We build light field sprayers and sell them from a catalogue, through farm dealers, to spray contractors, co-operatives and farm colleges.
They ask us for a six-rotor drone that sprays liquid and spreads granules on plots too small, steep or wet for a tractor.

1. Carry 10 L of spray or 10 kg of granules, at a take-off mass of no more than 25 kg. Above that, stricter flying rules apply.
2. Fly for 12 minutes at full take-off mass on the pack that our customers own: 12 cells, 44.4 V, 16 Ah, 180 x 126 x 94 mm, 4.2 kg. The pack must change by hand, without tools.
3. If one motor stops, keep enough lift to land with a full load.
4. Spray at least 2 L/min at 2 bar, over a swath of at least 3 m, through standard tips to ISO 10625. Nozzle holders bolt on with two M3 screws 28.4 mm apart.
5. Spread urea at up to 0.2 kg a second. Changing between spraying and spreading is done in the field with hand tools.
6. Ready to fly, measure no more than 2.3 m across, to take off from our trailer. Fold by hand, without tools, to 1.05 m across and 700 mm high, for a van.
7. Stand full on a 15 degree slope, and survive a hard landing, counted as three times the full weight, even on one side.
8. Work outdoors in rain, with farm chemicals and fertiliser, and be hosed down daily.
9. Volume is 1,000 a year. Ex-works cost should stay under 1,900 euros without battery and radio handset.
10. We have no dust extraction, so we can't cut or sand carbon fibre. Final assembly is by hand.

The designer's answer:

**Lift, and the 25 kg that it has to carry**

At 25 kg the aircraft weighs 245 N, or 41 N a rotor. A motor that stops is the case that sizes the drives. I'd then shut down its opposite number too, and the other four must hold 61 N each.

The rotors sit on a 703.5 mm radius, so neighbours are also 703.5 mm apart. Propellers 676 mm across leave 27.5 mm between tips and a span of 2,083 mm. Stretched to the 2.3 m limit, the propellers could be about 750 mm and would hover on roughly a tenth less power. The arms would grow with them, though, and mass is what I'm shortest of. I stay at 676 mm.

I estimate 1.4 N m at 3,250 rpm for hover at full mass with a tenth in hand, and 118 N of thrust at 5,250 rpm and 3.65 N m. A direct-drive outrunner wound for 150 rpm a volt is rated at 1.6 N m and peaks at 3.8. It would run free at 150 x 44.4 = 6,660 rpm. At 5,250 that leaves 44.4 - 35 = 9 V for the pack's sag and the winding's drop at 57 A, so full thrust is to be tested. A smaller motor with a gearbox would add wear in a dusty place. On four rotors each motor needs about 1.4 x 61/41 = 2.1 N m, which is above its rating, so that is a landing and not a flight.

The cost aim decides how many kinds of drive there are. All six stators and controllers are alike, and two crossed leads make three rotors turn clockwise. The spreader's disc uses the same controller board, so a machine takes seven of one board.

Each blade pivots on an M4 bolt between two plates and is thrown straight by rotation. A 45 g blade with its centre 145 mm out pulls 0.045 x 0.145 x 560² = 2 kN at 5,350 rpm. The root eye, 24 mm across and 6.4 mm thick with a 7.2 mm hole, sees 2,000/(16.8 x 6.4) = 19 MPa. The shank beyond it, about 84 mm² in section, sees 24 MPa, and lift bends it on top of that, so the filled nylon needs a spin test.

**Arms that fold and still hold**

The aircraft must halve its width. Plug-in arms would break two supply leads, a signal pair and, on four arms, a hose at every trip. So the arms fold sideways through 112 degrees and close into a ring, with wires and hoses left whole. Each pair of blades lies back along its arm.

At full thrust the longest lever from split to rotor is 389.5 mm, on the side arms: 118 x 0.3895 = 46 N m. A side latch needs play to close, and the arm would rock in it. I use a union nut instead. It has an M40 x 2 thread on the inner hinge half, and its cone draws in the outer half. Four turns free it, and it slides back 33 mm. The 5 mm pivot lies 11 mm beside the arm's axis, inside the outline that the nut passes over.

A hard turn by hand, 8 N m, draws with about 1 kN. At best that holds the split shut up to 1,000 x 0.0187 = 19 N m, and hover with a full load makes 41 x 0.3895 = 16. At full thrust the split opens slightly below, and the nut carries 46/0.037 = 1.2 kN there. On a quarter of its 2 mm wall, 66 mm², that is 18 MPa, far below the 276 MPa yield, but wear on the cone must be tested. Opening can loosen the nut and let the arm fold in flight, so it needs a spring catch. That has still to be worked out: it must hold the nut at whatever angle it stops, let go by hand, and clear the folded arms.

Carbon would be the light choice for the arms, but the works can't cut it. The outer tube is 6061-T6, 30 mm with a 1 mm wall. At the sleeve's mouth it sees 118 x 333.5/639 = 62 MPa. A 25 mm tube of the same wall would see 90 MPa, about the alloy's fatigue strength before any hole is counted. The 18 mm cable hole near the pod leaves a section modulus of about 330 mm³, so 118 x 121/330 = 43 MPa, and more at its edge: the drilled tube needs a fatigue test. The inner arm is die cast, square at the hub for bolting and round at the fold.

At the hub, a moulded nylon tray alone would creep under the arms' moments. I put a 2 mm aluminium deck above and a 2 mm keel star below, 45 mm apart between their middles. The keel takes the pull, about 118 x 0.636/0.045 = 1.7 kN an arm, and the deck takes the push. Spacers bonded in the arm roots let the M4 screws clamp metal only.

Each pod is one casting with the tube clamp, the motor's seat and the controller's case, in the rotor's wash. Supply leads run inside the arm, with slack at the fold, and are glued in the tube so that folding doesn't pull on the solder. Hoses run below the arms in clips.

**One tank for liquid and granules**

Two tanks would cost mass, so one HDPE tank has a wide throat below. For spraying, a screwed plug shuts it. For spreading, the plug comes out and the spreader goes on with four screws. To come off, the spreader drops 14 mm and slides forward. Its disc then clears the radar's saddles on the cross brace by 4 mm. Moulded tanks scatter by about 1%, over 1 mm here, so with the brace 3 mm higher the two could touch.

The tank is rotationally moulded. At 1,000 a year a blow mould is hard to pay back. The shape scatters more, so the hangers and battery plate have oversize holes, and the throat's working faces are on a turned ring.

The battery lies in a well on the tank, under the hub. On top of the hub it would take the avionics' place, and the canopy would open at every change. Here two straps come off, and the pack lifts 17.5 mm and slides out at the nose.

Four twin nozzles hang under the side and tail rotors. The side ones are 1.4 m apart. Eight size 01 tips pass 8 x 0.4 x √(2/3) = 2.6 L/min at 2 bar, and a bought 5 L/min diaphragm pump feeds them. The spreader's disc turns at 1,250 rpm. Throwing 0.25 kg a second from a 90 mm radius takes 0.25 x 131 x 0.09² = 0.27 N m, against 0.4 rated. Two gear stages, 15 to 30 teeth each, slow the stirrer to a quarter of that speed. The 0.13 N m left must also drive it through the urea, which has to be measured.

**On the ground**

Four 20 mm tube legs lean out by 22 degrees to two skids. The tank hangs on the legs, so a landing takes its weight straight to the ground. In flight it pulls on the hub's floor through the leg sockets. The fittings are moulded nylon, since machined ones at these counts would break the cost aim. A cross brace stops the skids from spreading.

The skid is the hardest worked tube. Landing on one side puts 736/2 = 368 N on each foam sleeve, centred 115 mm outside the tee: 42 N m, or 212 MPa in a 14 mm tube with a 2 mm wall. A 1 mm wall would reach 340 MPa, past the 276 MPa yield. Pushed outward by 368 x sin 22° = 138 N, a leg sees at most 138 x 0.299 = 41 N m at the tank's bracket, or 153 MPa.

**Putting it together**

The tank comes first, with its inserts, throat and battery plate. Then come legs, braces and pump tray, and the hub on its sockets. Each arm arrives with its pod and motor fitted. It is bolted between keel and deck, and avionics, nozzles, canopy, propellers, spreader and battery follow. Four screws hold a motor on its pod, but its leads are soldered to the controller and bedded in sealant, so a change is bench work.

**Against the brief**

- Load at 25 kg: missed. My mass budget is 16.2 kg with battery and spreader, which leaves 8.8 kg, or about 9.8 without the spreader. A tally of pieces and wire comes nearer 17.5 kg, which would leave 7.5. Aluminium arms and plates are only part of the reason. The aircraft must lose 17.5 + 10 - 25 = 2.5 kg. Its tubes and flat plates weigh about 1.5 kg; in carbon, bought ready cut and drilled, they would save some 40% of that, or 0.6 kg, at a price to be worked out. The other 1.9 kg has still to be found. The tank holds about 10 L, to be tested. Urea weighs about 0.75 kg a litre, so that is only 7.5 kg of it: missed. For 10 kg the tank must grow to over 13 L.
- Flight time: missed, and to be tested. 12 minutes at 3,300 W take 660 of the pack's 710 Wh, which leaves almost no reserve and is hard on the cells. I set the flight controller to land it with a fifth left, after 0.8 x 710/3,300 h = 10.3 minutes. Would that do, when 10 L are sprayed in 4? Until you answer, the 12 minutes stay open.
- Battery change without tools: met.
- One motor stopped: the four left give 472 N against 245. Control, yaw above all, is to be tested, and so is how long the motors bear 2.1 N m, a third above their rating. As opposite rotors turn opposite ways, yaw can't be steered alone, so I set the flight controller to let it drift.
- Flow: met by the tip rating, 2.6 L/min. ISO tips and holder pattern: met. Swath: to be tested.
- Urea rate: estimated 0.25 kg/s, to be tested. Change in the field: met, with a hex key and a hand.
- Span 2,083 mm, folded about 930 mm, height 601 mm: met. A fold that stays locked in flight: missed, until its nut has a catch.
- Slope: the weight lies below the arms, at 520 mm, and the skids reach 235 mm fore and aft, so it stands beyond 20 degrees. Met.
- Hard landing: to be tested. The skid stays under its yield, at 212 MPa, or 240 between the tees if they turn. The nylon tees and the inserts in the tank's skin are less certain.
- Rain, hosing and chemicals: cases are gasketed and the spreader's controller is potted, so that one can't be repaired. To be tested.
- Volume: the processes suit 1,000 a year. Cost: not costed; parts and labour must be priced against the 1,900 euros before release.
- No carbon fibre to cut, assembly by hand: met.

There is no stop button. Motors stop by radio, and the battery's plug is the only hard isolation. So whoever fills or loads the aircraft pulls that plug first, and a label beside the filler, which is not drawn, says so. It comes out by hand and stops the spreader's disc too, at the price of a restart at each fill. Once it is back in, the motors stay off until the pilot arms them by radio.

**Too heavy, and not yet safe to fly**

The model that follows is still 2.5 kg too heavy, its tank is too small for 10 kg of urea, and its union nuts have no catch. All three hold up its release.

design.py (build123d, millimetres) builds the pieces and their assembly, and ends with product, the parts list, where each made piece names the folder of its shop programs. Part 1 of 4:

FILE: design.py
"""Six-rotor agricultural spraying and spreading drone, 10 L. The nose points to -x."""

import functools
import math
from collections import defaultdict

from build123d import *


# Airframe
ROTOR_R = 703.5
ARM_Z = 520
ARM_ANGLES = (30, 90, 150, 210, 270, 330)
SIDE_ARMS = (90, 270)
NOZZLE_ARMS = (30, 90, 270, 330)
CCW_ARMS = (30, 150, 270)
PROP_ANGLES = {30: 92, 90: 85, 150: 90, 210: 110, 270: 94, 330: 94}  # each propeller against its arm
ROOT_R = {a: 58 if a in SIDE_ARMS else 80 for a in ARM_ANGLES}  # the hub is longer than it is wide
DRAFT = 1
M3_CLEAR, M4_CLEAR, PILOT = 3.4, 4.5, 2.3  # PILOT takes a 2.9 thread-forming screw

# Hub and canopy
HUB_PLAN = [(141, 0), (131, 44), (104, 90), (28, 115), (-28, 115), (-104, 90), (-131, 44)]  # one side of the rim
HUB_CORNER = 16
HUB_FLOOR, HUB_WALL, HUB_INSET = 3, 3.2, 3
RIB_T, RIB_H = 2.2, 20
ROOT_W, ROOT_H, ROOT_CORNER = 36, 40, 6
FLOOR_Z, DECK_Z = ARM_Z - ROOT_H / 2, ARM_Z + ROOT_H / 2
BELLY_Z = FLOOR_Z - HUB_FLOOR
DECK_T, DECK_WELL = 2, (104, 92)
DECK_TOP = DECK_Z + DECK_T
KEEL_T, KEEL_RING, KEEL_SPOKE = 2, (24, 46), 34
KEEL_Z = BELLY_Z - KEEL_T
DECK_WINDOWS = [(x, y) for x in (-54, 54) for y in (-74, 74)]
SEAL_T, SEAL_SQUEEZE, SEAL_INSETS = 4, 1.3, (5, 11)  # closed-cell foam
CANOPY_WALL = 2
CANOPY_RIM_Z, CANOPY_EAVE_Z = FLOOR_Z + 0.4, 545
CANOPY_DOME = [(548.5, 0.983), (551, 0.953), (553.5, 0.9), (557.5, 0.82), (562.5, 0.72), (567, 0.6), (570, 0.45), (571.5, 0.28), (572, 0.12)]  # height, share of the rim
SCOOP_AT, SCOOP_SIZE, SCOOP_TURN = (4, 58, 592), (122, 33), 8
CANOPY_SCREW_Z, CANOPY_INSERT_D = 511, 4  # M3 heat-set inserts
TRUNK_HOLES, TRUNK_GROMMET = [(-29, -48), (-29, 48)], (12, 8, 16)  # hole, bore and flange
LEAD_HOLE_X, LEAD_GROMMET = 112, (20, 15, 25)
LEAD_CLIP_X, LEAD_CLIP_Z, LEAD_CLIP_D, LEAD_CLIP_SCREW = 74, 512, 12, 13.5  # a P-clip
LEAD_CLIP_BAND, LEAD_CLIP_LINER = 0.8, 1.5
AERIAL_HOLES = [(-36, -69), (-36, 69)]
PANEL_X, PANEL_W, PANEL_H, PANEL_D = -128, 78, 30, 13
PANEL_LAMP_Y, PANEL_SCREW_Y, PANEL_BORE = 26, 13, 14
PDB_Z, PDB_T = 512, 2
PDB_PLAN = [(56, 12), (41.5, 37), (-41.5, 37), (-56, 12)]
BATTERY_PADS = (46, 12, 5.6)  # place, pitch, and bore for fine-stranded AWG6
PDB_HOLES = [(x, y) for x in (-22, 22) for y in (-31, 31)]
MAST_FOOT, MAST_LEAN, MAST_D, MAST_H = (-30, -124), 22, 5, 86
MAST_HOLES = 8
WHIP_AT = (117, -26)

# Arms
TUBE_D, TUBE_WALL = 30, 1
INNER_ARM = (70, 170, 244)  # ends of the square root, of the blend and of the round part
ARM_WALLS = (1.7, 2.5)  # at both ends of the root, and again of the round part: the core's draft
ROOT_BOLTS = [(x, y) for x in (10, 38) for y in (-9, 9)]
ROOT_SPACER_D, ROOT_SPACER_WALL, ROOT_SPACER_L = 8, 1.5, DECK_Z - BELLY_Z
TUBE_GAP = 12  # from the split to each tube's end
FOLD_R = {a: r + INNER_ARM[2] + TUBE_GAP for a, r in ROOT_R.items()}
FOLD_ANGLE = 112
PIVOT_Y, PIVOT_D, PIVOT_L = 11, 5, 26
KNUCKLE_R, KNUCKLE_PLAY, TONGUE_W = 6, 0.1, 14
HINGE_NOSE_D, CONE_X, CABLE_WAY_R, CABLE_WAY_CORNER = 37.4, 9, 14, 3.5
SLEEVE_D, SLEEVE_L, SLEEVE_SLIT = {-1: 36, 1: 34}, 56, (2, 28)  # inner and outer half; the slit's width and the place of its end
NECK_D, NECK_L, CLAMP_RING_D = 33, 10, 37
SLEEVE_SCREW_X = SLEEVE_L - NECK_L / 2
CROSS_SCREW_Y, CROSS_HOLE = 20, 3.2  # from this seat an M3 x 6 ends flush with the tube's bore
CLAMP_BORE = TUBE_D + 0.05  # in the pods and clips
SLEEVE_BORE = TUBE_D + 0.3  # room for the bond line, and for the cast arm's parting line
LUG_Z, LUG_W, SLIT = -22, 10, 1.6
THREAD_D, THREAD_PITCH, THREAD_X = 40, 2, (10, 19)  # M40 x 2, on the inner half only
COLLAR_D, COLLAR_X, COLLAR_RIBS, COLLAR_BAND = 44, (-18, 13), 16, 5
COLLAR_BORE, COLLAR_LIP_D, COLLAR_THREAD_L = 37.9, 34.3, 11
COLLAR_TRAVEL = SLEEVE_L - NECK_L - COLLAR_X[1]
COLLAR_TURN = 360 * (-COLLAR_X[0] - THREAD_X[0]) / THREAD_PITCH
CLIP_W, CLIP_T, CLIP_DROP, HOSE_D = 6, 1.5, 28, 8
CLIP_GAP, CLIP_NECK, CLIP_SCREW_DROP = 1.4, 6.4, 19.8
RTK_R, RTK_SEAT = 247, 24
RTK_BOLT_Y, RTK_GAP, RTK_GRIP = 22, 1, 7

# Pods: x outward from the rotor's axis, z up from the arm's axis
POD_X, POD_D, POD_TOP, POD_PLATE, POD_FOOT = (-36, 42), 35, 20, 16.5, -30
POD_NOSE_D, POD_NOSE_L = 32.4, 4
TUBE_END_X, POD_SCREW_X = 30, -29
POD_CLAMP_X, POD_CLAMP_Z, POD_WEB = 20, -21.5, 10
NOZZLE_HOLES = [(12, 7.6), (-12, -7.6)]  # two M3, 28.4 apart: the usual nozzle mount
MOTOR_HOLES = [(x, y) for x in (-15, 15) for y in (-24, 24)]
CASE_X, CASE_L, CASE_W, CASE_TOP, CASE_WALL = -90, 96, 40, 35, 2.4
CASE_FLOOR = POD_PLATE + 2
CASE_SADDLE, CASE_SADDLE_X, CASE_SADDLE_Z = (5, 24), CASE_X - CASE_L / 2 + 3.5, 11  # length and width, place, foot
LID_H, GASKET_T = 4, 1
CASE_SCREWS = [(CASE_X + x, y) for x, y in ((-43, 15), (43, -15))]
ESC_L, ESC_W, ESC_Z, BOARD_T = 88, 33, 20.5, 1.6
ESC_HOLES = [(-39.5, -12), (39.5, 12)]
ESC_SCREWS, CASE_TAP = [(CASE_X + x, y) for x, y in ESC_HOLES], 7
CABLE_HOLE_X, CABLE_HOLE_D = -121, 18
SUPPLY_PADS, PHASE_PADS = (CABLE_HOLE_X - CASE_X, 6, 2.8), (36, 5, 2.2)  # place, pitch and bore
PHASE_Z, PHASE_W, PHASE_SILL, PHASE_BORE = 25, 15, POD_TOP + 0.2, 7.6
LEAD_SEAL_X, LEAD_SEAL_T = CASE_X + CASE_L / 2 - CASE_WALL, 2
THERMAL_PAD, THERMAL_PAD_X = (26, 28, 2.5), 20  # under the bridges
LENS_D, LENS_L, LAMP_BOARD_D, LED_R = 36.5, 14, 31.6, 10.5

# Motors
BASE_D, BASE_TOP, BELL_D = 80, 29, 78
BASE_GROOVES, BASE_GROOVE = (25, 27), (0.8, 0.4)  # heights; width and depth
BASE_INLETS = (0, 30, 90, 150, 210, 270, 330)
VENT_H, FAN_VANES = 2, 14  # the slots under the cap's rim
STATOR_D, STATOR_BORE, STATOR_Z, STATOR_SLOTS = 69, 28, (31, 46), 24
RING_Z, RING_BORE, MAGNETS, AIR_GAP = (30, 48), 75, 28, 0.5
BEARING = (10, 22, 6)  # 6900
BEARING_Z = (26, 40)
SHAFT_D, BEARING_SEAT = BEARING[0] + 0.004, BEARING[1] + 0.02  # k5; H7, with retaining compound
BEARING_SPACERS = {"Bearing spacer": (19, 21.8), "Shaft spacer": (10.1, 12.6)}  # bore and outside
TOWER_TOP = 47.5
BELL_TOP, SHAFT_HEAD = 60, (13, 2)
BELL_BORE, BELL_SPIGOT = BEARING[0] - 0.03, (RING_BORE - 0.04, 1.8)
CLAMP_T, CLAMP_GAP, CLAMP_SCREW_Y = 3, 8, 11
BLADE_PIVOT, BUSH_D, WASHER_T, BLADE_ROOT_R = 24, 7, 0.8, 12
PIVOT_CAP_D, PIVOT_CAP_H = 17, 5
BLADE_Z = BELL_TOP + CLAMP_T + CLAMP_GAP / 2
PIVOT_BUSH_L = CLAMP_GAP - 0.5  # short, so that the pivot's lock nut sets the blade's friction
BLADE_SWING = 120
# from the pivot: station, leading edge, trailing edge, pitch angle, thickness, rise
BLADE_ROWS = [(6, 7, -7, 0, 4.6, 0), (16, 8.5, -9, 4, 4.6, 0), (30, 12, -16, 12.5, 4.5, 0), (50, 17, -28, 19, 4.4, 0), (75, 21, -37, 18, 4.2, 0.5), (105, 21, -36, 15, 3.9, 1.2),
              (145, 19, -31, 12, 3.4, 2.2), (190, 16, -26, 9.5, 2.9, 3.2), (235, 13, -20, 8, 2.4, 4.2), (275, 9.5, -15, 7, 2, 5), (300, 6, -12, 6.5, 1.7, 5.6), (314, 1, -9, 6, 1.3, 6)]
BLADE_EDGE, BLADE_SHANK = 0.8, {6: 3.6, 16: 3.6, 30: 1.6}  # the trailing edge's thickness; at the first stations it fills out to a shank

# Nozzles, z from the arm's axis
ROD_D, ROD_Z = 12, (-35, -146)
ROD_SCREW_Z, MOUNT_END_Z, NOZZLE_SCREW_Z = -52, -74, -139
NOZZLE_FORK_Z, NOZZLE_SPLAY = -176, 36
ORIFICE_D = 0.6
NOZZLE_INLET = (-11.5, -138)  # its thin clear hose lies along the rod
REDUCER_AT, REDUCER_LEAN, REDUCER_L = (-22, -70), 42, 28
UNION_D, UNION_L, UNION_Z = 14, 36, 380  # in the pressure hose, on a rear leg

# Landing gear
LEG_D, LEG_X, LEG_LEAN, GEAR_WALL = 20, 54, 22, 1
SKID_D, SKID_Y, SKID_Z, SKID_L = 14, 285, 13, 470
FOAM_D, FOAM_L = 26, 150
SKID_WALL, SOCKET_PLAY = 2, 0.2
FITTING_WALL, TEE_RUN, TEE_BRANCH, TEE_BOLT = 3, 30, 32, 23
BRACE_Z, TRAY_HANGER_Z, TANK_HANGER_Z = 60, 187, 290
HANGER_HOLES, FOOT_T = 16, 4
HANGER_HOLE_D, PLATE_HOLE_D = 5, 8  # they take up the scatter of the moulded tank
HANGER_BOLT = 7.5  # down the leg, so that a straight driver reaches the foot's screws
SOCKET_L, SOCKET_SEAT, SOCKET_BOLT, SOCKET_HOLES = 42, 8, 31, 19
SADDLE_Y, SADDLE_HOLES = 20, 14

# Tank and battery
TANK_WALL, TANK_EDGE, TANK_SIDE, TANK_TOP = 2.5, 14, 135, 373
# corners of one side, inside the rounded edges
TANK_CORNERS = [(-202, 82, 359), (-100, 121, 359), (116, 121, 359), (196, 78, 359), (222, 66, 348), (222, 66, 338), (-205, 82, 334),
                (-100, 121, 296), (116, 121, 302), (-62, 121, 268), (66, 121, 268), (-50, 50, 220), (50, 50, 220)]
WELL_X, WELL_Z = (-136, 76), 353
THROAT_D, THROAT_Z, THROAT_WELD_Z = 96, 167, 183
PLUG_D, PLUG_PITCH, PLUG_TOP, PLUG_SEAT = 72, 3, 190, (83, 172)  # M72 x 3; diameter and height of the gasket's seat
PLUG_RELIEF, PLUG_HOLLOW = (68, 4), 63
NECK_LIP = 5  # the gaskets' seat on both necks
FILLER_X, FILLER_D, FILLER_Z, FILLER_PITCH = 146, 76, 390, 5
FILLER_THREAD, FILLER_LAND, FILLER_PLAY, FILLER_START = 1.8, 1.3, 0.5, 377.8  # depth, width of the crest, radial play, height of the first turn
OUTLET_ANGLE, OUTLET_Z, OUTLET_D = -68, 194, 12
INSERT_D, INSERT_L, THROAT_INSERT_L = 5, 8, 5
CAP_Z, CAP_TOP, CAP_SKIRT, CAP_VENT_D = FILLER_Z + SEAL_T - SEAL_SQUEEZE, 2.4, 17, 5
CAP_BORE, CAP_RELIEF = FILLER_D + 2 * FILLER_PLAY, (-7.8, -2.8)
NOSE_INSERTS = [(way, y) for way in (58, 108) for y in (-40, 40)]  # down the slope, and across
BATTERY_X, BATTERY = -30, (180, 126, 94)
BATTERY_SOCKET_Z = 80.5
PLATE, PLATE_T = (204, 156), 2
BATTERY_PAD_T = 1.5
PLATE_LIP, PLATE_LIP_Y = (100, 16), BATTERY[1] / 2 + BATTERY_PAD_T + 0.3  # length and height; its inner face
PLATE_HOLES = [(BATTERY_X + x, y) for x in (-70, 70) for y in (-70, 70)]
PLATE_WASHER = (4.3, 16, 1.5)  # over and under the plate, where it leaves the straps room
PLATE_Z = WELL_Z + PLATE_WASHER[2]
BATTERY_Z = PLATE_Z + PLATE_T + BATTERY_PAD_T
STRAP_Y, STRAP_W, STRAP_T = 20, 15, 1.2
TRAY_Z, TRAY_T, TRAY_X, TRAY_EDGE_Y, TRAY_TOP = 160, 2, (-84, 80), -112, 197
CLINCH_HOLE = 5.4  # for M4 self-clinching nuts
PUMP_AT, RADAR_AT = (4, -141), (-73, -141)
PUMP_HOLES, RADAR_HOLES = [(x, y) for x in (-20, 40) for y in (-17, 17)], [(0, -16), (0, 16)]

# Spreader
DRUM_Z, DRUM_FLOOR, DRUM_TOP, DRUM_WALL = 125, (160, 163), 180, 2.5
DRUM_R = (61, 67, 76)  # shoulder, foot, flange
DRUM_STEP_Z, DRUM_RIBS = 147, (0, 140, 180, 220, 270, 320)
THROAT_SCREW_Z, THROAT_SCREWS = 175.5, (20, 160, 225, 315)
THROAT_COLLAR_R, THROAT_LUG_R = THROAT_D / 2 + 0.3, THROAT_D / 2 + 5
GUARD_R, GUARD_SCREW_R, GUARD_SCREWS = 98, 71.5, (15, 165, 235, 305)
DISC_R, DISC_Z, DISC_VANES, DISC_HOLES, DISC_BORE = 92, 88, 6, 7, 6
DRUM_LEAD_SLOT = (64, 143)  # angle and height
BOX_W, BOX_Y = 98, 107
BOX_SCREWS = [(x, 60) for x in (-43, 43)]
BOX_BOARD = (0, 86, 134.6)
POTTING_Z, BOX_DRAINS, DRAIN_D = 141.5, (-36, 36), 4
GATE_TEETH, GATE_PINION_TEETH, GATE_MODULE, GATE_Z = 96, 48, 1, (156.7, 159.7)
HORN_WEB = 1.5  # under the screw that holds the pinion on the servo
GATE_PORT = (22, 39, 76)  # radii and angle of the two openings: 0.25 kg of urea a second, which takes 0.26 N m at the disc
SERVO_Y, SERVO_EARS = (GATE_TEETH + GATE_PINION_TEETH) * GATE_MODULE / 2, (-26, 11)
GEAR_MODULE, SMALL_TEETH, LARGE_TEETH = 0.8, 15, 30  # two stages, 4 to 1
IDLER_X, IDLER_BORE = (SMALL_TEETH + LARGE_TEETH) * GEAR_MODULE / 2, 3.1
GEAR_CASE_Z, GEAR_CASE_EARS, GEAR_CASE_SCREWS = (140, 156.4), 54, (-30, 35)
STAGE_Z = ((141, 146), (147, 152))
DISC_MOTOR_D, DISC_MOTOR_Z, DISC_MOTOR_HOLES = 46, (114, 138), 12.5
STIRRER_D, STIRRER_FLAT, STIRRER_Z, STIRRER_TAP = 6.005, 2.4, (172, 176), 8  # k5 in its bearings
WHEEL_W, WHEEL_BORE, PINION_BORE = 5, (6.08, STIRRER_FLAT + 0.04), (4.08, 1.54)  # each bore with its flat
STIRRER_BEARING, STIRRER_BEARING_Z = (6, 13, 5), 161.5  # two 686
GEAR_CASE_PILOT = (10, 1)  # diameter and depth of its seat under these bearings
STIRRER_R, STIRRER_WEB, STIRRER_FLATS = 29.5, 1.5, 4.5  # two flats, so far apart, drive the stirrer
SPREADER_DROP = DRUM_TOP - THROAT_Z + 1  # so far down, the spreader slides out forward over the cross brace

ALONG_X = Plane((0, 0, 0), x_dir=(0, 1, 0), z_dir=(1, 0, 0))
CUT = Mode.SUBTRACT


def sin(angle):
    return math.sin(math.radians(angle))


def cos(angle):
    return math.cos(math.radians(angle))


def tan(angle):
    return math.tan(math.radians(angle))


def polar(r, angle):
    return r * cos(angle), r * sin(angle)


def leg_y(z):
    """How far a leg's axis stands out from the middle at height z."""
    return SKID_Y - (z - SKID_Z) * tan(LEG_LEAN)


def up_leg(z):
    """The way along a leg from the skid's axis to height z."""
    return (z - SKID_Z) / cos(LEG_LEAN)


def both_sides(half):
    return [*half, *((x, -y) for x, y in reversed(half) if y)]


def outline(points, corner=0):
    face = Face(Wire.make_polygon([(x, y, 0) for x, y in points]))
    face = face if face.normal_at().Z > 0 else Face(Wire.make_polygon([(x, y, 0) for x, y in reversed(points)]))
    return face.fillet_2d(corner, face.vertices()) if corner else face


def rounded(length, width, corner=0, at=(0, 0)):
    return outline([(at[0] + i * length / 2, at[1] + j * width / 2) for i, j in ((-1, -1), (1, -1), (1, 1), (-1, 1))], corner)


def inset(points, by):
    """The corners of an anticlockwise polygon with each side moved inward."""
    corners = [Vector(*p) for p in points]
    normals = [Vector(0, 0, 1).cross(b - a).normalized() for a, b in zip(corners, corners[1:] + corners[:1])]
    moved = [p + (m + n) * (by / (1 + m.dot(n))) for p, m, n in zip(corners, normals[-1:] + normals, normals)]
    return [(p.X, p.Y) for p in moved]


def prism(face, start, end, draft=0, plane=Plane.XY):
    """The face extruded along the plane's normal; it narrows toward the end by the draft, or widens if that is negative."""
    solid = Solid.extrude(Pos(0, 0, start) * face, (0, 0, end - start))
    if draft:
        sides = [side for side in solid.faces() if abs(side.normal_at().Z) < 0.5]
        solid = solid.draft(sides, Plane((0, 0, start), z_dir=(0, 0, end - start)), draft)
    return plane.location * solid


def pillow(face, half, plane=Plane.XY, draft=DRAFT):
    """The face extruded to both sides of a parting plane, with draft."""
    return [prism(face, 0, side * half, draft, plane) for side in (1, -1)]


def turned(profile, plane=Plane.XY):
    """The (radius, height) profile revolved about the plane's normal."""
    return plane.location * Solid.revolve(Face(Wire.make_polygon([(r, 0, z) for r, z in profile])), 360, Axis.Z)


def rod(start, end, d, draft=0):
    """A round bar from point to point; it narrows toward the end by the draft."""
    way = Vector(end) - Vector(start)
    plane = Plane(Vector(start), z_dir=way)
    return Solid.make_cone(d / 2, d / 2 - way.length * tan(draft), way.length, plane) if draft else Solid.make_cylinder(d / 2, way.length, plane)


def posts(places, start, end, d, draft=0):
    return [rod((x, y, start), (x, y, end), d, draft) for x, y in places]


def across(x, z, half, d, draft=0):
    """A bar or hole along y, to both sides of the middle."""
    return [rod((x, 0, z), (x, side * half, z), d, draft) for side in (1, -1)] if draft else [rod((x, -half, z), (x, half, z), d)]


def block(x0, x1, y0, y1, z0, z1):
    return Solid.make_box(abs(x1 - x0), abs(y1 - y0), abs(z1 - z0), Plane((min(x0, x1), min(y0, y1), min(z0, z1))))


def rib(start, end, z0, z1, thickness, draft=0.6):
    way = Vector(*end) - Vector(*start)
    middle = (Vector(*end) + Vector(*start)) / 2
    return prism(rounded(way.length, thickness), z0, z1, draft, Plane(middle, x_dir=way, z_dir=(0, 0, 1)))


def ring(bore, d, z0, z1, plane=Plane.XY):
    return turned([(bore / 2, z0), (d / 2, z0), (d / 2, z1), (bore / 2, z1)], plane)


def sector(r0, r1, angle, middle):
    a, b = middle - angle / 2, middle + angle / 2
    inner, outer = (Edge.make_three_point_arc(polar(r, a), polar(r, middle), polar(r, b)) for r in (r0, r1))
    face = Face(Wire([outer, Edge.make_line(polar(r1, b), polar(r0, b)), inner, Edge.make_line(polar(r0, a), polar(r1, a))]))
    return face if face.normal_at().Z > 0 else -face


def gear(module, teeth, turn=0):
    """A 20 degree involute spur gear with backlash; one tooth points along the angle turn."""
    pitch = module * teeth / 2
    base, tip, root = pitch * cos(20), pitch + module, pitch - 1.25 * module
    involute = lambda r: math.degrees(math.tan(math.acos(min(base / r, 1))) - math.acos(min(base / r, 1)))
    half = lambda r: 90 / teeth - math.degrees(0.07 * module / pitch) + involute(pitch) - involute(r)
    low, edges = max(base, root), []
    for k in range(teeth):
        at = turn + 360 * k / teeth
        for side in (-1, 1):
            edges.append(Edge.make_three_point_arc(*(polar(r, at + side * half(r)) for r in (low, (low + tip) / 2, tip))))
            if low > root:
                edges.append(Edge.make_line(polar(root, at + side * half(low)), polar(low, at + side * half(low))))
        edges.append(Edge.make_line(polar(tip, at - half(tip)), polar(tip, at + half(tip))))
        edges.append(Edge.make_line(polar(root, at + half(low)), polar(root, at + 360 / teeth - half(low))))
    face = Face(Wire.combine(edges)[0])
    return face if face.normal_at().Z > 0 else -face


def facing(at, way, x_dir=None):
    """The place at a point whose z points along way."""
    return Plane(Vector(at), x_dir=x_dir, z_dir=Vector(way)).location


# ---- Hub ----


def hub_outline(by=0):
    return outline(inset(both_sides(HUB_PLAN), by), max(HUB_CORNER - by, 3))


def arm_bolts():
    return [tuple((Rot(0, 0, a) * Pos(ROOT_R[a] + x, y)).position)[:2] for a in ARM_ANGLES for x, y in ROOT_BOLTS]


def socket_bolts():
    return [(i * LEG_X + k * SOCKET_HOLES, j * leg_y(BELLY_Z)) for i in (-1, 1) for j in (-1, 1) for k in (-1, 1)]


def mast_bolts():
    return [(MAST_FOOT[0] - k * MAST_HOLES, MAST_FOOT[1]) for k in (1, 2)]


def canopy_screws():
    """A place 12 mm off the middle of each long facet of the skirt, with z pointing out."""
    a, b = Vector(*HUB_PLAN[2]), Vector(*HUB_PLAN[3])
    out = (b - a).cross(Vector(0, 0, 1)).normalized()
    at = (a + b) / 2 - out * (CANOPY_SCREW_Z - 2 - CANOPY_RIM_Z) * tan(DRAFT)
    at += (b - a).normalized() * 12
    return [facing((i * at.X, j * at.Y, CANOPY_SCREW_Z), (i * out.X, j * out.Y, 0)) for i in (-1, 1) for j in (-1, 1)]


def canopy_pad(screw):
    """The flat on the hub's wall against which a screw draws the canopy's skirt"""
    at, out = screw.position, screw.z_axis.direction
    return prism(rounded(2.4, 10, 0, (-CANOPY_WALL - 1.1, 0)), FLOOR_Z, CANOPY_SCREW_Z + 5, DRAFT, Plane((at.X, at.Y, 0), x_dir=out, z_dir=(0, 0, 1)))


def nose_windows():
    """Notches in the hub's nose for the camera and the two lamps."""
    return [prism(rounded(14, 15, 0, (PANEL_X + 2, y)), ARM_Z - 8, DECK_Z + 1, -DRAFT) for y in (-PANEL_LAMP_Y, 0, PANEL_LAMP_Y)]


def make_hub_body(drilled=True):
    """A ribbed tray with a channel for each arm root."""
    wall_y = ROOT_W / 2 + 0.1 + HUB_WALL / 2
    with BuildPart() as hub:
        add(prism(hub_outline(HUB_INSET), FLOOR_Z, DECK_Z, DRAFT))
        add(prism(hub_outline(HUB_INSET + HUB_WALL), FLOOR_Z, DECK_Z, -0.6), mode=CUT)
        for a in ARM_ANGLES:
            root = ROOT_R[a]
            add([Rot(0, 0, a) * rib((root, y), (root + (52.4 if a in SIDE_ARMS else 50.6), y), FLOOR_Z, DECK_Z, HUB_WALL + 0.2) for y in (-wall_y, wall_y)])
            add(Rot(0, 0, a) * rib((root - 2, 0), (root + 70, 0), FLOOR_Z, DECK_Z, ROOT_W + 0.2, -0.6), mode=CUT)
        webs = [((20, 62), (62, 58)), ((20, 78), (93, 76)), ((46, 60), (46, 104.5))]
        add([rib((i * a[0], j * a[1]), (i * b[0], j * b[1]), FLOOR_Z, FLOOR_Z + RIB_H, RIB_T) for a, b in webs for i in (-1, 1) for j in (-1, 1)])
        add([rib((x, -26), (x, 26), FLOOR_Z, FLOOR_Z + RIB_H / 2, RIB_T) for x in (-84, 84)])
        add([canopy_pad(place) for place in canopy_screws()])
        add(prism(hub_outline(), FLOOR_Z, BELLY_Z, DRAFT))
        add(prism(rounded(30, 32, 5, (MAST_FOOT[0] - MAST_HOLES, MAST_FOOT[1] + 9)), FLOOR_Z, BELLY_Z, DRAFT))  # lug for the mast
        add(posts(PDB_HOLES, FLOOR_Z, PDB_Z, 6.6, DRAFT))
        add(posts(PDB_HOLES, PDB_Z, PDB_Z - 9, PILOT), mode=CUT)
        add(posts(arm_bolts(), BELLY_Z, FLOOR_Z, ROOT_SPACER_D + 0.3), mode=CUT)
        add(posts(socket_bolts(), BELLY_Z, FLOOR_Z, M4_CLEAR), mode=CUT)
        add(posts(mast_bolts() + MANIFOLD_SCREWS, BELLY_Z, FLOOR_Z, M3_CLEAR), mode=CUT)
        add(posts([WHIP_AT], BELLY_Z, FLOOR_Z, 6.5), mode=CUT)  # SMA bulkhead
        add([*posts([(LEAD_HOLE_X, 0)], BELLY_Z, FLOOR_Z, LEAD_GROMMET[0]), *posts(TRUNK_HOLES, BELLY_Z, FLOOR_Z, TRUNK_GROMMET[0]), *posts(AERIAL_HOLES, BELLY_Z, FLOOR_Z, 13, 3)], mode=CUT)
        add([*posts([(LEAD_CLIP_X, LEAD_CLIP_SCREW)], FLOOR_Z, LEAD_CLIP_Z, 12, DRAFT), rib((LEAD_CLIP_X, -4), (LEAD_CLIP_X, 9), FLOOR_Z, LEAD_CLIP_Z, RIB_T)])
        add(posts([(LEAD_CLIP_X, LEAD_CLIP_SCREW)], LEAD_CLIP_Z, FLOOR_Z, 6, 0.55), mode=CUT)
        add(nose_windows(), mode=CUT)
        if drilled:
            add([place * rod((0, 0, 0), (0, 0, -8), CANOPY_INSERT_D) for place in canopy_screws()], mode=CUT)
            add([rod((PANEL_X - 1, y, ARM_Z), (PANEL_X + 5, y, ARM_Z), M3_CLEAR) for y in (-PANEL_SCREW_Y, PANEL_SCREW_Y)], mode=CUT)
    return hub.part


def deck_outline():
    """The plate that ties the arm roots together, with the well over the distribution board"""
    with BuildSketch() as deck:
        add(hub_outline(HUB_INSET + 1))
        RectangleRounded(*DECK_WELL, 24, mode=CUT)
        with Locations(*DECK_WINDOWS):
            RectangleRounded(44, 26, 10, mode=CUT)
        with Locations((-110, 0)):
            RectangleRounded(14, 50, 6, mode=CUT)
        with Locations((99, -18)):
            Circle(6, mode=CUT)
        with Locations(*arm_bolts()):
            Circle(CLINCH_HOLE / 2, mode=CUT)
    return deck.sketch


def make_deck_plate():
    with BuildPart() as deck:
        extrude(deck_outline(), DECK_T)
    return deck.part


def keel_outline():
    """The star under the belly. It takes the pull of the arms' moments, and the deck their push"""
    with BuildSketch() as keel:
        Circle(KEEL_RING[1])
        for a in ARM_ANGLES:
            reach = ROOT_R[a] + ROOT_BOLTS[-1][0] + 8
            add(Rot(0, 0, a) * rounded(reach, KEEL_SPOKE, 6, (reach / 2, 0)))
        Circle(KEEL_RING[0], mode=CUT)
        with Locations(*arm_bolts()):
            Circle(2.1, mode=CUT)
    return keel.sketch


def make_keel_plate():
    with BuildPart() as keel:
        extrude(keel_outline(), KEEL_T)
    return keel.part


def make_canopy_seal():
    """A foam ring between the deck and the canopy's inner rib. It keeps rain off the avionics"""
    with BuildPart() as seal:
        with BuildSketch():
            add(hub_outline(SEAL_INSETS[0]))
            add(hub_outline(SEAL_INSETS[1]), mode=CUT)
        extrude(amount=SEAL_T)
    return seal.part


@functools.cache
def canopy_body(depth=0.0):
    """The canopy's outer body, or the body that lies so deep inside it: a faceted skirt, a low dome and two scoops."""
    rim = hub_outline(depth).outer_wire()
    level = lambda z, share: Pos(0, 0, z) * rim.scale(share, about=(0, 0, 0))
    eave = level(CANOPY_EAVE_Z, 0.993)
    skirt = Solid.make_loft([level(CANOPY_RIM_Z - depth, 1), eave], ruled=True)
    dome = Solid.make_loft([eave, *(level(z - depth * min(0.35 + 0.25 * k, 1), share) for k, (z, share) in enumerate(CANOPY_DOME))])
    long, wide = (s + depth for s in SCOOP_SIZE)
    lens = Face(Wire([Edge.make_ellipse(long, wide, Plane.XZ, 0, 180), Edge.make_line((-long, 0, 0), (long, 0, 0))]))
    x, y, z = SCOOP_AT
    scoops = [Pos(x, side * y, z) * Rot(0, 0, side * SCOOP_TURN) * Solid.revolve(lens, 360, Axis.X) for side in (-1, 1)]
    return skirt.fuse(dome).cut(*scoops)


def canopy_notches(more=0.0):
    """The openings in the skirt for the six arms and the camera panel."""
    gate = lambda w, top: outline(inset([(-w / 2 - 1, FLOOR_Z - 9), (w / 2 + 1, FLOOR_Z - 9), (w / 2, top), (-w / 2, top)], -more), 4 + more)
    arms = [Rot(0, 0, a) * prism(gate(ROOT_W + 0.6, DECK_Z + 0.4), ROOT_R[a] + 50, ROOT_R[a] + 62, plane=ALONG_X) for a in ARM_ANGLES]
    return [*arms, prism(gate(PANEL_W + 0.6, ARM_Z + PANEL_H / 2 + 0.4), PANEL_X - 8, PANEL_X + 1.5, plane=ALONG_X)]


def canopy_hoods():
    """The raised frame round each arm's opening."""
    hood = prism(rounded(16, ROOT_W + 7.4, 3), CANOPY_RIM_Z, DECK_Z + 3, 1.4)
    hood = hood.fillet(1.8, hood.edges().group_by(Axis.Z)[-1])
    return [Rot(0, 0, a) * Pos(ROOT_R[a] + 53, 0) * hood for a in ARM_ANGLES]


def make_canopy(drilled=True):
    middle = sum(SEAL_INSETS) / 2
    foot = DECK_TOP + SEAL_T - SEAL_SQUEEZE
    lip = prism(hub_outline(middle - 0.6), foot, foot + 12, -DRAFT).cut(prism(hub_outline(middle + 0.6), foot, foot + 12, DRAFT))
    with BuildPart() as canopy:
        add([canopy_body(), *canopy_hoods()])
        add(canopy_body(CANOPY_WALL).cut(lip), mode=CUT)  # the lip that presses on the seal stays
        add(canopy_notches(), mode=CUT)
        if drilled:
            add([place * rod((0, 0, 1), (0, 0, -3), M3_CLEAR) for place in canopy_screws()], mode=CUT)
    return canopy.part


def make_camera_panel():
    """Built with z forward from the hub's nose, x across."""
    bores = [(x, 0) for x in (-PANEL_LAMP_Y, 0, PANEL_LAMP_Y)]
    screws = [(x, 0) for x in (-PANEL_SCREW_Y, PANEL_SCREW_Y)]
    with BuildPart() as panel:
        add(prism(rounded(PANEL_W, PANEL_H, 9), 0, PANEL_D, 3))
        fillet(panel.edges().group_by(Axis.Z)[-1], 2.5)
        add(prism(rounded(PANEL_W - 4, PANEL_H - 4, 7), 0, PANEL_D - 2, 3), mode=CUT)
        add(posts(screws, PANEL_D - 2, 0, 6.8, DRAFT))
        add(posts(screws, 0, PANEL_D, M3_CLEAR + 0.2, 0.6), mode=CUT)
        add(posts(bores, 0, PANEL_D, PANEL_BORE + 0.1), mode=CUT)
    return panel.part


def mast_way():
    return Vector(0, -sin(MAST_LEAN), cos(MAST_LEAN))


def make_mast_socket(drilled=True):
    """The mast's foot, and upside down the seat of the satellite puck."""
    flange = [Pos(0, -z * tan(MAST_LEAN), z) * rounded(27 - z / 10, 14 - z / 10, 4, (-MAST_HOLES + 0.5, -0.5)).outer_wire() for z in (0, 3)]
    with BuildPart() as socket:
        add(rod(mast_way() * -2, mast_way() * 12, MAST_D + 4.6, DRAFT))
        split(bisect_by=Plane.XY.offset(1))
        add(Solid.make_loft(flange))
        add(rod(mast_way() * 3, mast_way() * 15, MAST_D + 0.05, -0.55), mode=CUT)
        if drilled:
            add(posts([(-k * MAST_HOLES, 0) for k in (1, 2)], 0, 3, M3_CLEAR), mode=CUT)
    return socket.part


def make_mast():
    with BuildPart() as mast:
        Cylinder(MAST_D / 2, round(MAST_H / cos(MAST_LEAN) - 6.1, 1), align=(Align.CENTER, Align.CENTER, Align.MIN))
    return mast.part


# ---- Arms: x outward ----


def arm_section(x, width, height, corner, lean):
    """A rounded rectangle across the arm whose sides lean in from the parting; without a corner, a circle in as many arcs."""
    if corner:
        w, h = width / 2, height / 2
        shape = outline([(w, 0), (w - lean, h), (lean - w, h), (-w, 0), (lean - w, -h), (w - lean, -h)])
        wire = shape.fillet_2d(corner, [v for v in shape.vertices() if abs(v.Y) > 1]).outer_wire()
        edges = sorted(wire.edges(), key=lambda e: math.atan2((e @ 0.5).Y, (e @ 0.5).X) % math.tau)
        spans = [[e @ t for t in ((0, 0.5, 1) if (e @ 0).cross(e @ 1).Z > 0 else (1, 0.5, 0))] for e in edges]
        edges = [Edge.make_line(p[0], p[2]) if e.geom_type == GeomType.LINE else Edge.make_three_point_arc(*p) for e, p in zip(edges, spans)]
    else:
        stops = (0, 15, 75, 105, 165, 180, 195, 255, 285, 345, 360)
        edges = [Edge.make_three_point_arc(*(polar(width / 2, t) for t in (a, (a + b) / 2, b))) for a, b in zip(stops, stops[1:])]
    return ALONG_X.offset(x).location * Wire(edges)


def inner_arm_room():
    square, blend, end = INNER_ARM
    return Solid.make_loft([*(arm_section(x, ROOT_W - 2 * wall, ROOT_H - 2 * wall, ROOT_CORNER - wall, 0.4) for x, wall in zip((0, square), ARM_WALLS)),
                            *(arm_section(x, TUBE_D - 2 * wall, 0, 0, 0) for x, wall in zip((blend, end), ARM_WALLS))], ruled=True)


def make_inner_arm(drilled=True):
    square, blend, end = INNER_ARM
    with BuildPart() as arm:
        add(Solid.make_loft([*(arm_section(x, ROOT_W, ROOT_H, ROOT_CORNER, 0.4) for x in (0, square)), *(arm_section(x, TUBE_D, 0, 0, 0) for x in (blend, end))], ruled=True))
        add(inner_arm_room(), mode=CUT)
        if drilled:
            add(posts(ROOT_BOLTS, -ROOT_H, ROOT_H, ROOT_SPACER_D + 0.1), mode=CUT)
            add(across(end + TUBE_GAP - SLEEVE_SCREW_X, 0, TUBE_D, CROSS_HOLE), mode=CUT)
    return arm.part


def make_root_spacer():
    """Bonded into the arm's root. It reaches from the keel through the hub's floor to the deck, so that its screw clamps only metal"""
    with BuildPart() as spacer:
        add(ring(ROOT_SPACER_D - 2 * ROOT_SPACER_WALL, ROOT_SPACER_D, 0, ROOT_SPACER_L))
    return spacer.part


RELIEF_X = KNUCKLE_R * tan(FOLD_ANGLE / 2)  # folded, each knuckle's back lies on the edge of the other half's relief
CONE_END_X = CONE_X + (HINGE_NOSE_D - SLEEVE_D[1]) / 2
KNUCKLE_Y = (PIVOT_Y - KNUCKLE_R, PIVOT_Y + KNUCKLE_R)


def hinge_profile(way):
    """A half's outside as (radius, distance from the split), from the sleeve's mouth: the inner half has the thread, the outer half the 45 degree cone."""
    nose, sleeve, neck, crest = HINGE_NOSE_D / 2, SLEEVE_D[way] / 2, NECK_D / 2, THREAD_D / 2
    start, end = THREAD_X
    lock = [(sleeve, end), (nose, end), (crest, end - crest + nose), (crest, start + crest - nose), (nose, start)] if way < 0 else [(sleeve, CONE_END_X), (nose, CONE_X)]
    return [(neck - 0.3, SLEEVE_L), (neck, SLEEVE_L - 0.3), (neck, SLEEVE_L - NECK_L), (sleeve, SLEEVE_L - NECK_L), *lock, (nose, -KNUCKLE_R)]


def hinge_flat_x(way):
    return THREAD_X[0] if way < 0 else CONE_END_X


def hinge_half(way):
    """The split lies at x = 0, and the sleeve on the side way. The knuckle stays inside the nose, so that the collar passes over it."""
    (belly, back), r, (slit, slit_x) = KNUCKLE_Y, THREAD_D / 2, SLEEVE_SLIT
    with BuildPart() as half:
        bore = [(0, -KNUCKLE_R), (0, TUBE_GAP), (SLEEVE_BORE / 2, TUBE_GAP), (SLEEVE_BORE / 2, SLEEVE_L - 0.5), (SLEEVE_BORE / 2 + 0.5, SLEEVE_L)]
        add(Rot(180, 0, 0) * turned([(radius, way * x) for radius, x in hinge_profile(way) + bore], ALONG_X))
        add(block(0, -way * r, -r, r, -r, r).cut(*posts([(0, PIVOT_Y)], -r, r, 2 * KNUCKLE_R - 0.02)), mode=CUT)
        add(block(-way * r, way * hinge_flat_x(way), back + 0.01, r, -r, r), mode=CUT)
        with BuildSketch(ALONG_X) as cable_way:
            Circle(CABLE_WAY_R)
            add(rounded(r, 2 * r, 0, (belly + r / 2, 0)), mode=CUT)
            fillet(cable_way.vertices().group_by(Axis.X)[-1], CABLE_WAY_CORNER)
        extrude(amount=way * TUBE_GAP, mode=CUT)
        if way < 0:
            add(block(r, -RELIEF_X, 0, r, -TONGUE_W / 2 - KNUCKLE_PLAY, TONGUE_W / 2 + KNUCKLE_PLAY), mode=CUT)
        else:
            room = block(-r, RELIEF_X, belly - 2 * KNUCKLE_PLAY, r, -r, r).fuse(rod((-r, 0, 0), (RELIEF_X, 0, 0), 2 * CABLE_WAY_R))
            add(room.cut(block(-r, r, -r, r, -TONGUE_W / 2, TONGUE_W / 2)), mode=CUT)
        with BuildSketch():
            SlotCenterPoint((way * SLEEVE_L, 0), (way * slit_x, 0), slit)
        extrude(amount=-r, mode=CUT)
        add([*across(way * SLEEVE_SCREW_X, 0, r, CROSS_HOLE), *posts([(0, PIVOT_Y)], -r, r, PIVOT_D)], mode=CUT)
    return half.part


def make_inner_hinge_half():
    return hinge_half(-1)


def make_outer_hinge_half():
    return hinge_half(1)


def sleeve_clamp_section():
    with BuildSketch() as section:
        Circle(CLAMP_RING_D / 2)
        RectangleRounded(2 * CROSS_SCREW_Y, 8, 1)
        add(rounded(LUG_W, 10, 1, (0, LUG_Z + 1)))
    return section.sketch


def make_sleeve_clamp():
    """Draws a sleeve's slit neck shut on its tube. It goes on after the collar, and is its stop; built along x."""
    with BuildPart() as clamp:
        add(prism(sleeve_clamp_section().face(), -NECK_L / 2, NECK_L / 2, plane=ALONG_X))
        add([rod((-NECK_L, 0, 0), (NECK_L, 0, 0), NECK_D + 0.05), block(-NECK_L, NECK_L, -SLIT / 2, SLIT / 2, 2 * LUG_Z, 0)], mode=CUT)
        add([*across(0, 0, CROSS_SCREW_Y, 3), *across(0, LUG_Z, LUG_W, M3_CLEAR)], mode=CUT)
    return clamp.part


def collar_section():
    with BuildSketch() as section:
        Circle(COLLAR_D / 2 + 0.2)
        with PolarLocations(COLLAR_D / 2, COLLAR_RIBS):
            RectangleRounded(2.8, 5, 0.9)
    return section.sketch


def collar_bore():
    """(radius, x) behind the thread: the lip's cone lies on the outer half's."""
    cone = lambda d: (d / 2, CONE_X + (HINGE_NOSE_D - d) / 2)
    return [cone(COLLAR_BORE), cone(COLLAR_LIP_D), (COLLAR_LIP_D / 2, COLLAR_X[1])]


def collar_band():
    """(radius, x) of the plain band at the threaded end."""
    r, start = COLLAR_D / 2, COLLAR_X[0]
    return [(r - 1, start), (r, start + 1), (r, start + COLLAR_BAND), (r + 2, start + COLLAR_BAND + 2)]


def make_lock_collar():
    """A union nut, built along z from the split: it screws onto the inner half and draws the outer half against it by the cone."""
    start, end = COLLAR_X
    threaded = [(0, start), (THREAD_D / 2, start), (THREAD_D / 2, start + COLLAR_THREAD_L), (COLLAR_BORE / 2, start + COLLAR_THREAD_L)]
    with BuildPart() as collar:
        add(prism(collar_section().face(), start, end))
        add(turned([*collar_band(), (COLLAR_D / 2 + 2, start)]), mode=CUT)
        add(turned([*threaded, *collar_bore(), (0, end)]), mode=CUT)
    return collar.part


def tube_length(angle):
    return ROTOR_R + TUBE_END_X - FOLD_R[angle] - TUBE_GAP


def outer_tube(length):
    """x from the rotor's axis."""
    start = TUBE_END_X - length
    with BuildPart() as tube:
        add(ring(TUBE_D - 2 * TUBE_WALL, TUBE_D, start, TUBE_END_X, ALONG_X))
        for x in (start - TUBE_GAP + SLEEVE_SCREW_X, POD_SCREW_X):
            add(across(x, 0, TUBE_D, CROSS_HOLE), mode=CUT)
        add(posts([(CABLE_HOLE_X, 0)], 0, TUBE_D, CABLE_HOLE_D), mode=CUT)
    return tube.part


def make_outer_tube():
    return outer_tube(tube_length(ARM_ANGLES[0]))


def make_side_outer_tube():
    return outer_tube(tube_length(SIDE_ARMS[0]))


def make_hose_clip(drilled=True):
    """A band round the arm, built along z. The hose's eye hangs toward -y on a slit neck, which a screw draws shut."""
    half, grip = CLIP_W / 2, CLAMP_BORE / 2
    hoop = lambda r: turned([(0, -half), (r + CLIP_T - 0.1, -half), (r + CLIP_T, 0), (r + CLIP_T - 0.1, half), (0, half)])
    with BuildPart() as clip:
        add([hoop(grip), Pos(0, -CLIP_DROP) * hoop(HOSE_D / 2)])
        add(pillow(rounded(CLIP_NECK, 10, 0, (0, -CLIP_SCREW_DROP)), half, draft=0.6))
        add(turned([(0, -half), (grip + 0.5, -half), (grip + 0.03, 1 - half), (grip, 0), (grip + 0.03, half - 1), (grip + 0.5, half), (0, half)]), mode=CUT)
        add(pillow(rounded(CLIP_GAP, 12, 0, (0, -CLIP_SCREW_DROP)), half, draft=-2), mode=CUT)
        with Locations((0, -CLIP_DROP)):
            Hole(HOSE_D / 2)
        if drilled:
            add(rod((-CLIP_NECK, -CLIP_SCREW_DROP, 0), (CLIP_NECK, -CLIP_SCREW_DROP, 0), CROSS_HOLE), mode=CUT)
    return clip.part


def make_antenna_clamp(tapped=True):
    """One of two like shells on the arm: the upper seats the positioning antenna, the lower a whip; built along x."""
    foot, bolts = RTK_GAP / 2, [(0, -RTK_BOLT_Y), (0, RTK_BOLT_Y)]
    with BuildPart() as clamp:
        add(rod((-10, 0, 0), (10, 0, 0), TUBE_D + 6) & prism(rounded(19.2, TUBE_D + 8), foot, RTK_SEAT, DRAFT))
        add(prism(rounded(9, 2 * RTK_BOLT_Y + 9, 4), foot, RTK_GRIP / 2, DRAFT))
        add(rod((0, 0, foot), (0, 0, RTK_SEAT), 14.6, DRAFT))
        add([rod((-10, 0, 0), (10, 0, 0), CLAMP_BORE), *posts(bolts, 0, RTK_GRIP, M3_CLEAR)], mode=CUT)
        add(rod((0, 0, RTK_SEAT), (0, 0, 0), *((6,) if tapped else (4.8, DRAFT))), mode=CUT)
    return clamp.part


# ---- Pods and motors ----


def case_outline(by=0.0):
    return rounded(CASE_L - 2 * by, CASE_W - 2 * by, max(5 - by, 1.5), (CASE_X, 0))


def make_pod_housing(machined=True):
    """One casting: the tube clamp with its foot, the motor's seat, and the controller's case."""
    x0, x1 = POD_X
    foot = outline([(-13, POD_FOOT), (13, POD_FOOT), (13, POD_FOOT + 4), (0, POD_FOOT + 4.4), (-13, POD_FOOT + 4)])
    seat = outline(both_sides([(28, 11), (20, 29), (-20, 29), (-32, 13), (-45, 13)]), 4)
    saddle = prism(rounded(*CASE_SADDLE, 1, (CASE_SADDLE_X, 0)), POD_PLATE, CASE_SADDLE_Z, 3)
    with BuildPart() as pod:
        add(turned([(0, x0), (POD_D / 2 - 1, x0), (POD_D / 2, x0 + 1), (POD_D / 2, x1 - POD_NOSE_L), (POD_NOSE_D / 2, x1 - POD_NOSE_L), (POD_NOSE_D / 2, x1), (0, x1)], ALONG_X))
        add(pillow(outline([(-26, POD_FOOT + 1), (26, POD_FOOT + 1), (28, -14), (-28, -14)]), 2.5, Plane.XZ, 3))
        add([boss for x in (-POD_CLAMP_X, POD_CLAMP_X) for boss in across(x, POD_CLAMP_Z, POD_WEB / 2, 6.6, 3)])
        add(across(POD_SCREW_X, 0, CROSS_SCREW_Y, 9.5, 3))
        add(prism(foot, -30, 30, plane=ALONG_X) & prism(outline(both_sides([(27, 0), (26, 13), (-26, 13), (-27, 0)])), POD_FOOT, 0))
        add(pillow(rounded(60, 6, 0, (-4, POD_PLATE - 1.5)), 9, Plane.XZ, 3))
        add(prism(seat, POD_PLATE - 0.6, POD_TOP, 1.2) & prism(outline([(-29, POD_PLATE), (0, POD_PLATE - 0.55), (29, POD_PLATE), (29, POD_TOP), (-29, POD_TOP)]), -50, 30, plane=ALONG_X))
        add(turned([(8.4, POD_TOP), (BEARING[1] / 2 - 0.1, POD_TOP), (BEARING[1] / 2 - 0.4, BEARING_Z[0] - 0.3), (8.8, BEARING_Z[0] - 0.3)]))  # pilot that backs the lower bearing
        add(prism(case_outline(), POD_PLATE, CASE_TOP, 1.2))
        add(prism(case_outline(CASE_WALL + 0.4), CASE_FLOOR, CASE_TOP, -2.4), mode=CUT)
        add(saddle.cut(rod((CASE_X - CASE_L, 0, 0), (x0, 0, 0), CLAMP_BORE)))  # the strap draws the case onto the tube here
        add(posts(CASE_SCREWS, CASE_FLOOR, CASE_TOP, 8, 2.4))
        add(posts(ESC_SCREWS, CASE_FLOOR, ESC_Z, 7, 5))
        add(prism(rounded(8, PHASE_W, 0, (CASE_X + CASE_L / 2 - 1, 0)), PHASE_SILL, CASE_TOP, -2.5), mode=CUT)  # way for the motor's leads
        add(posts([(CABLE_HOLE_X, 0)], POD_PLATE, CASE_FLOOR, CABLE_HOLE_D + 1, -5), mode=CUT)
        if machined:
            add(rod((x0, 0, 0), (x1, 0, 0), CLAMP_BORE), mode=CUT)
            add(block(x0, x1, -SLIT / 2, SLIT / 2, POD_FOOT, -10), mode=CUT)
            add(posts(MOTOR_HOLES, POD_PLATE - 1, POD_TOP, M3_CLEAR), mode=CUT)
            add(posts(NOZZLE_HOLES, POD_FOOT, POD_FOOT + 6, 3), mode=CUT)
            add([*posts(CASE_SCREWS, CASE_TOP, CASE_TOP - CASE_TAP, 3), *posts(CASE_SCREWS, CASE_TOP, CASE_TOP - CASE_TAP - 2, 2.5)], mode=CUT)
            add(posts(ESC_SCREWS, POD_PLATE, ESC_Z, 3), mode=CUT)
            add(across(POD_SCREW_X, 0, POD_D, 3), mode=CUT)
            for x in (-POD_CLAMP_X, POD_CLAMP_X):
                add([rod((x, 0, POD_CLAMP_Z), (x, -POD_WEB, POD_CLAMP_Z), M3_CLEAR), rod((x, 0, POD_CLAMP_Z), (x, POD_WEB, POD_CLAMP_Z), 3)], mode=CUT)
    return pod.part


def make_case_gasket():
    """Under the controller's lid"""
    with BuildPart() as gasket:
        with BuildSketch():
            add(case_outline(0.2))
            add(case_outline(CASE_WALL + 1), mode=CUT)
            with Locations(*CASE_SCREWS):
                Circle(4.7)
                Circle(M3_CLEAR / 2, mode=CUT)
        extrude(amount=GASKET_T)
    return gasket.part


def lead_seal_outline():
    high = CASE_TOP - PHASE_SILL
    low, top = PHASE_W / 2 + 0.1, PHASE_W / 2 + 0.1 + high * tan(2.5)
    return [(-low, 0), (low, 0), (top, high), (-top, high)]


def make_lead_seal():
    """Shuts the notch in the controller's case round the motor's leads, and is bedded in sealant with them; y from the notch's sill"""
    with BuildPart() as seal:
        extrude(outline(lead_seal_outline()), LEAD_SEAL_T)
        with Locations((0, PHASE_Z - PHASE_SILL)):
            Hole(PHASE_BORE / 2)
    return seal.part


def make_cable_bush():
    """Lines the holes in the case's floor and in the tube. The board presses on its flange, which shuts the case"""
    r, foot, top = CABLE_HOLE_D / 2, 10.4, ESC_Z + 0.3
    with BuildPart() as bush:
        add(turned([(r - 1, foot), (r - 0.3, foot), (r, foot + 0.3), (r, CASE_FLOOR), (r + 2, CASE_FLOOR), (r + 2, top), (r - 1, top)]))
    return bush.part

def make_case_lid():
    with BuildPart() as lid:
        add(prism(case_outline(0.2), 0, 1.8, 2.5))
        add(prism(rounded(CASE_L - 18, CASE_W - 8, 4, (CASE_X, 0)), 1.8, LID_H, 25))
        add(prism(rounded(CASE_L - 21, CASE_W - 11, 3, (CASE_X, 0)), 0, LID_H - 1.6, 25), mode=CUT)
        add(posts(CASE_SCREWS, 0, 1.8, M3_CLEAR, -4), mode=CUT)
    return lid.part


def motor_base_profile():
    bore, seat, lip = BEARING_SEAT / 2, STATOR_BORE / 2 - 0.02, BEARING_Z[1] + BEARING[2]
    return [(bore + 0.4, POD_TOP), (34, POD_TOP), (BASE_D / 2 - 0.2, POD_TOP + 4), (BASE_D / 2, BASE_TOP), (BASE_D / 2 - 1.8, BASE_TOP), (BASE_D / 2 - 2.2, POD_TOP + 5),
            (33.4, POD_TOP + 2), (seat + 2, POD_TOP + 2), (seat + 1.4, STATOR_Z[0]), (seat, STATOR_Z[0]), (seat, TOWER_TOP - 0.5), (seat - 0.5, TOWER_TOP),
            (9.5, TOWER_TOP), (9.5, lip), (bore, lip), (bore, POD_TOP + 0.4)]


def lead_way():
    """The notch in the motor's base for the three leads"""
    return prism(rounded(24, PHASE_W, 2, (-32, 0)), POD_TOP - 1, BASE_TOP, -4)


def air_inlets():
    """Windows in the underside of the motor's base, where no rain falls in"""
    return [prism(sector(27.5, 36, 18, a), POD_TOP - 1, POD_TOP + 5, -4) for a in BASE_INLETS]


def make_motor_base(profile=None):
    """A dish with the tower that carries bearings and stator; with a profile, the casting before it is machined."""
    width, depth = BASE_GROOVE
    with BuildPart() as base:
        add(turned(profile or motor_base_profile()))
        add(posts(MOTOR_HOLES, POD_TOP + 1, POD_TOP + 7, 7.6, 4))
        add([lead_way(), *air_inlets()], mode=CUT)
        if not profile:
            add(posts(MOTOR_HOLES, POD_TOP, POD_TOP + 7, 3), mode=CUT)
            add([ring(BASE_D - 2 * depth, BASE_D + 1, z, z + width) for z in BASE_GROOVES], mode=CUT)
    return base.part


def bearing_spacer(name):
    """One lies between the outer rings and one between the inner, so that neither the press nor the retainer's screw loads the balls"""
    with BuildPart() as spacer:
        add(ring(*BEARING_SPACERS[name], BEARING_Z[0] + BEARING[2], BEARING_Z[1]))
    return spacer.part


def make_bearing_spacer():
    return bearing_spacer("Bearing spacer")


def make_shaft_spacer():
    return bearing_spacer("Shaft spacer")


def make_bell_cap(stock=0.0):
    """A closed dome that stands on the magnet ring by the feet of its fan vanes. They draw air up through the winding and throw it out under the rim."""
    r, bore, head, neck = BELL_D / 2, BELL_BORE / 2, SHAFT_HEAD[0] / 2 + 0.2, BELL_TOP - SHAFT_HEAD[1]
    seat, top, eave, spigot = BEARING_Z[1] + BEARING[2] - stock, RING_Z[1], RING_Z[1] + VENT_H, BELL_SPIGOT[0] / 2
    with BuildPart() as cap:
        with BuildSketch(Plane.XZ):
            with BuildLine():
                Polyline((16, eave + 3.7), (15.5, BELL_TOP), (head, BELL_TOP), (head, neck), (bore - 2.5 * stock, neck), (bore - stock, seat), (6.5, seat), (7, eave + 1),
                         (15, eave + 1), (16, eave + 1.7), (spigot - 3, eave), (r, eave), (r - 0.05, eave + 1.4))
                ThreePointArc((r - 0.05, eave + 1.4), (28, eave + 2.9), (16, eave + 3.7))
            make_face()
        revolve(axis=Axis.Z)
        with PolarLocations(0, FAN_VANES, 180 / FAN_VANES):
            add([rib((14.5, 0), (spigot - 1.6, 0), eave + 1.75, top + 0.7, 2, 4), prism(sector(spigot - 2.2, r - 0.1, 9, 0), eave + 0.1, top - BELL_SPIGOT[1], 4)])
        add(ring(2 * (spigot + stock), BELL_D + 2, top - 3, top - stock), mode=CUT)
        if not stock:
            add(posts([(0, -CLAMP_SCREW_Y), (0, CLAMP_SCREW_Y)], top, BELL_TOP, 4), mode=CUT)
    return cap.part


def make_motor_shaft():
    """Its head holds the bell down against the lift"""
    r, neck = SHAFT_D / 2, BELL_TOP - SHAFT_HEAD[1]
    with BuildPart() as shaft:
        add(turned([(0, BEARING_Z[0]), (r - 0.4, BEARING_Z[0]), (r, BEARING_Z[0] + 0.4), (r, neck), (SHAFT_HEAD[0] / 2, neck), (SHAFT_HEAD[0] / 2, BELL_TOP - 0.2), (0, BELL_TOP - 0.2)]))
        add([*posts([(0, 0)], BEARING_Z[0], BEARING_Z[0] + 9, 4), *posts([(0, 0)], BEARING_Z[0], BEARING_Z[0] + 11, 3.3)], mode=CUT)
    return shaft.part


def clamp_outline():
    with BuildSketch() as plate:
        add(outline(both_sides([(BLADE_PIVOT + 8.5, 7), (7, CLAMP_SCREW_Y + 7), (-7, CLAMP_SCREW_Y + 7), (-BLADE_PIVOT - 8.5, 7)]), 6))
        with Locations((-BLADE_PIVOT, 0), (BLADE_PIVOT, 0), (0, -CLAMP_SCREW_Y), (0, CLAMP_SCREW_Y)):
            Circle(2.1, mode=CUT)
        with Locations((-10, 0), (10, 0)):
            Circle(5, mode=CUT)
    return plate.sketch


def make_blade_clamp():
    with BuildPart() as plate:
        extrude(clamp_outline(), CLAMP_T)
    return plate.part


def make_pivot_cap():
    """Spreads the pivot bolt's squeeze over the blade's root."""
    r = PIVOT_CAP_D / 2
    with BuildPart() as cap:
        Cylinder(r, PIVOT_CAP_H, align=(Align.CENTER, Align.CENTER, Align.MIN))
        fillet(cap.edges().sort_by(Axis.Z)[-1], PIVOT_CAP_H - 1)
        Hole(2.1)
    return cap.part


def blade_point(row, hand, share, side):
    """A point of a blade's section, share of the chord behind the leading edge: side 1 on the back, -1 on the face, 0 on the camber line."""
    x, lead, trail, pitch, thick, rise = row
    chord, t, edge = lead - trail, min(max(share, 0), 1), BLADE_SHANK.get(x, BLADE_EDGE)
    half = 5 * (thick - 0.2) * (0.2969 * math.sqrt(t) - 0.126 * t - 0.3516 * t**2 + 0.2843 * t**3 - 0.1036 * t**4) + edge * t / 2  # NACA four-digit, with a blunt trailing edge
    y, z = lead - share * chord, 0.14 * chord * min(pitch / 6, 1) * t * (1 - t) + side * half
    return Vector(x, hand * (y * cos(pitch) - z * sin(pitch)), rise + y * sin(pitch) + z * cos(pitch))
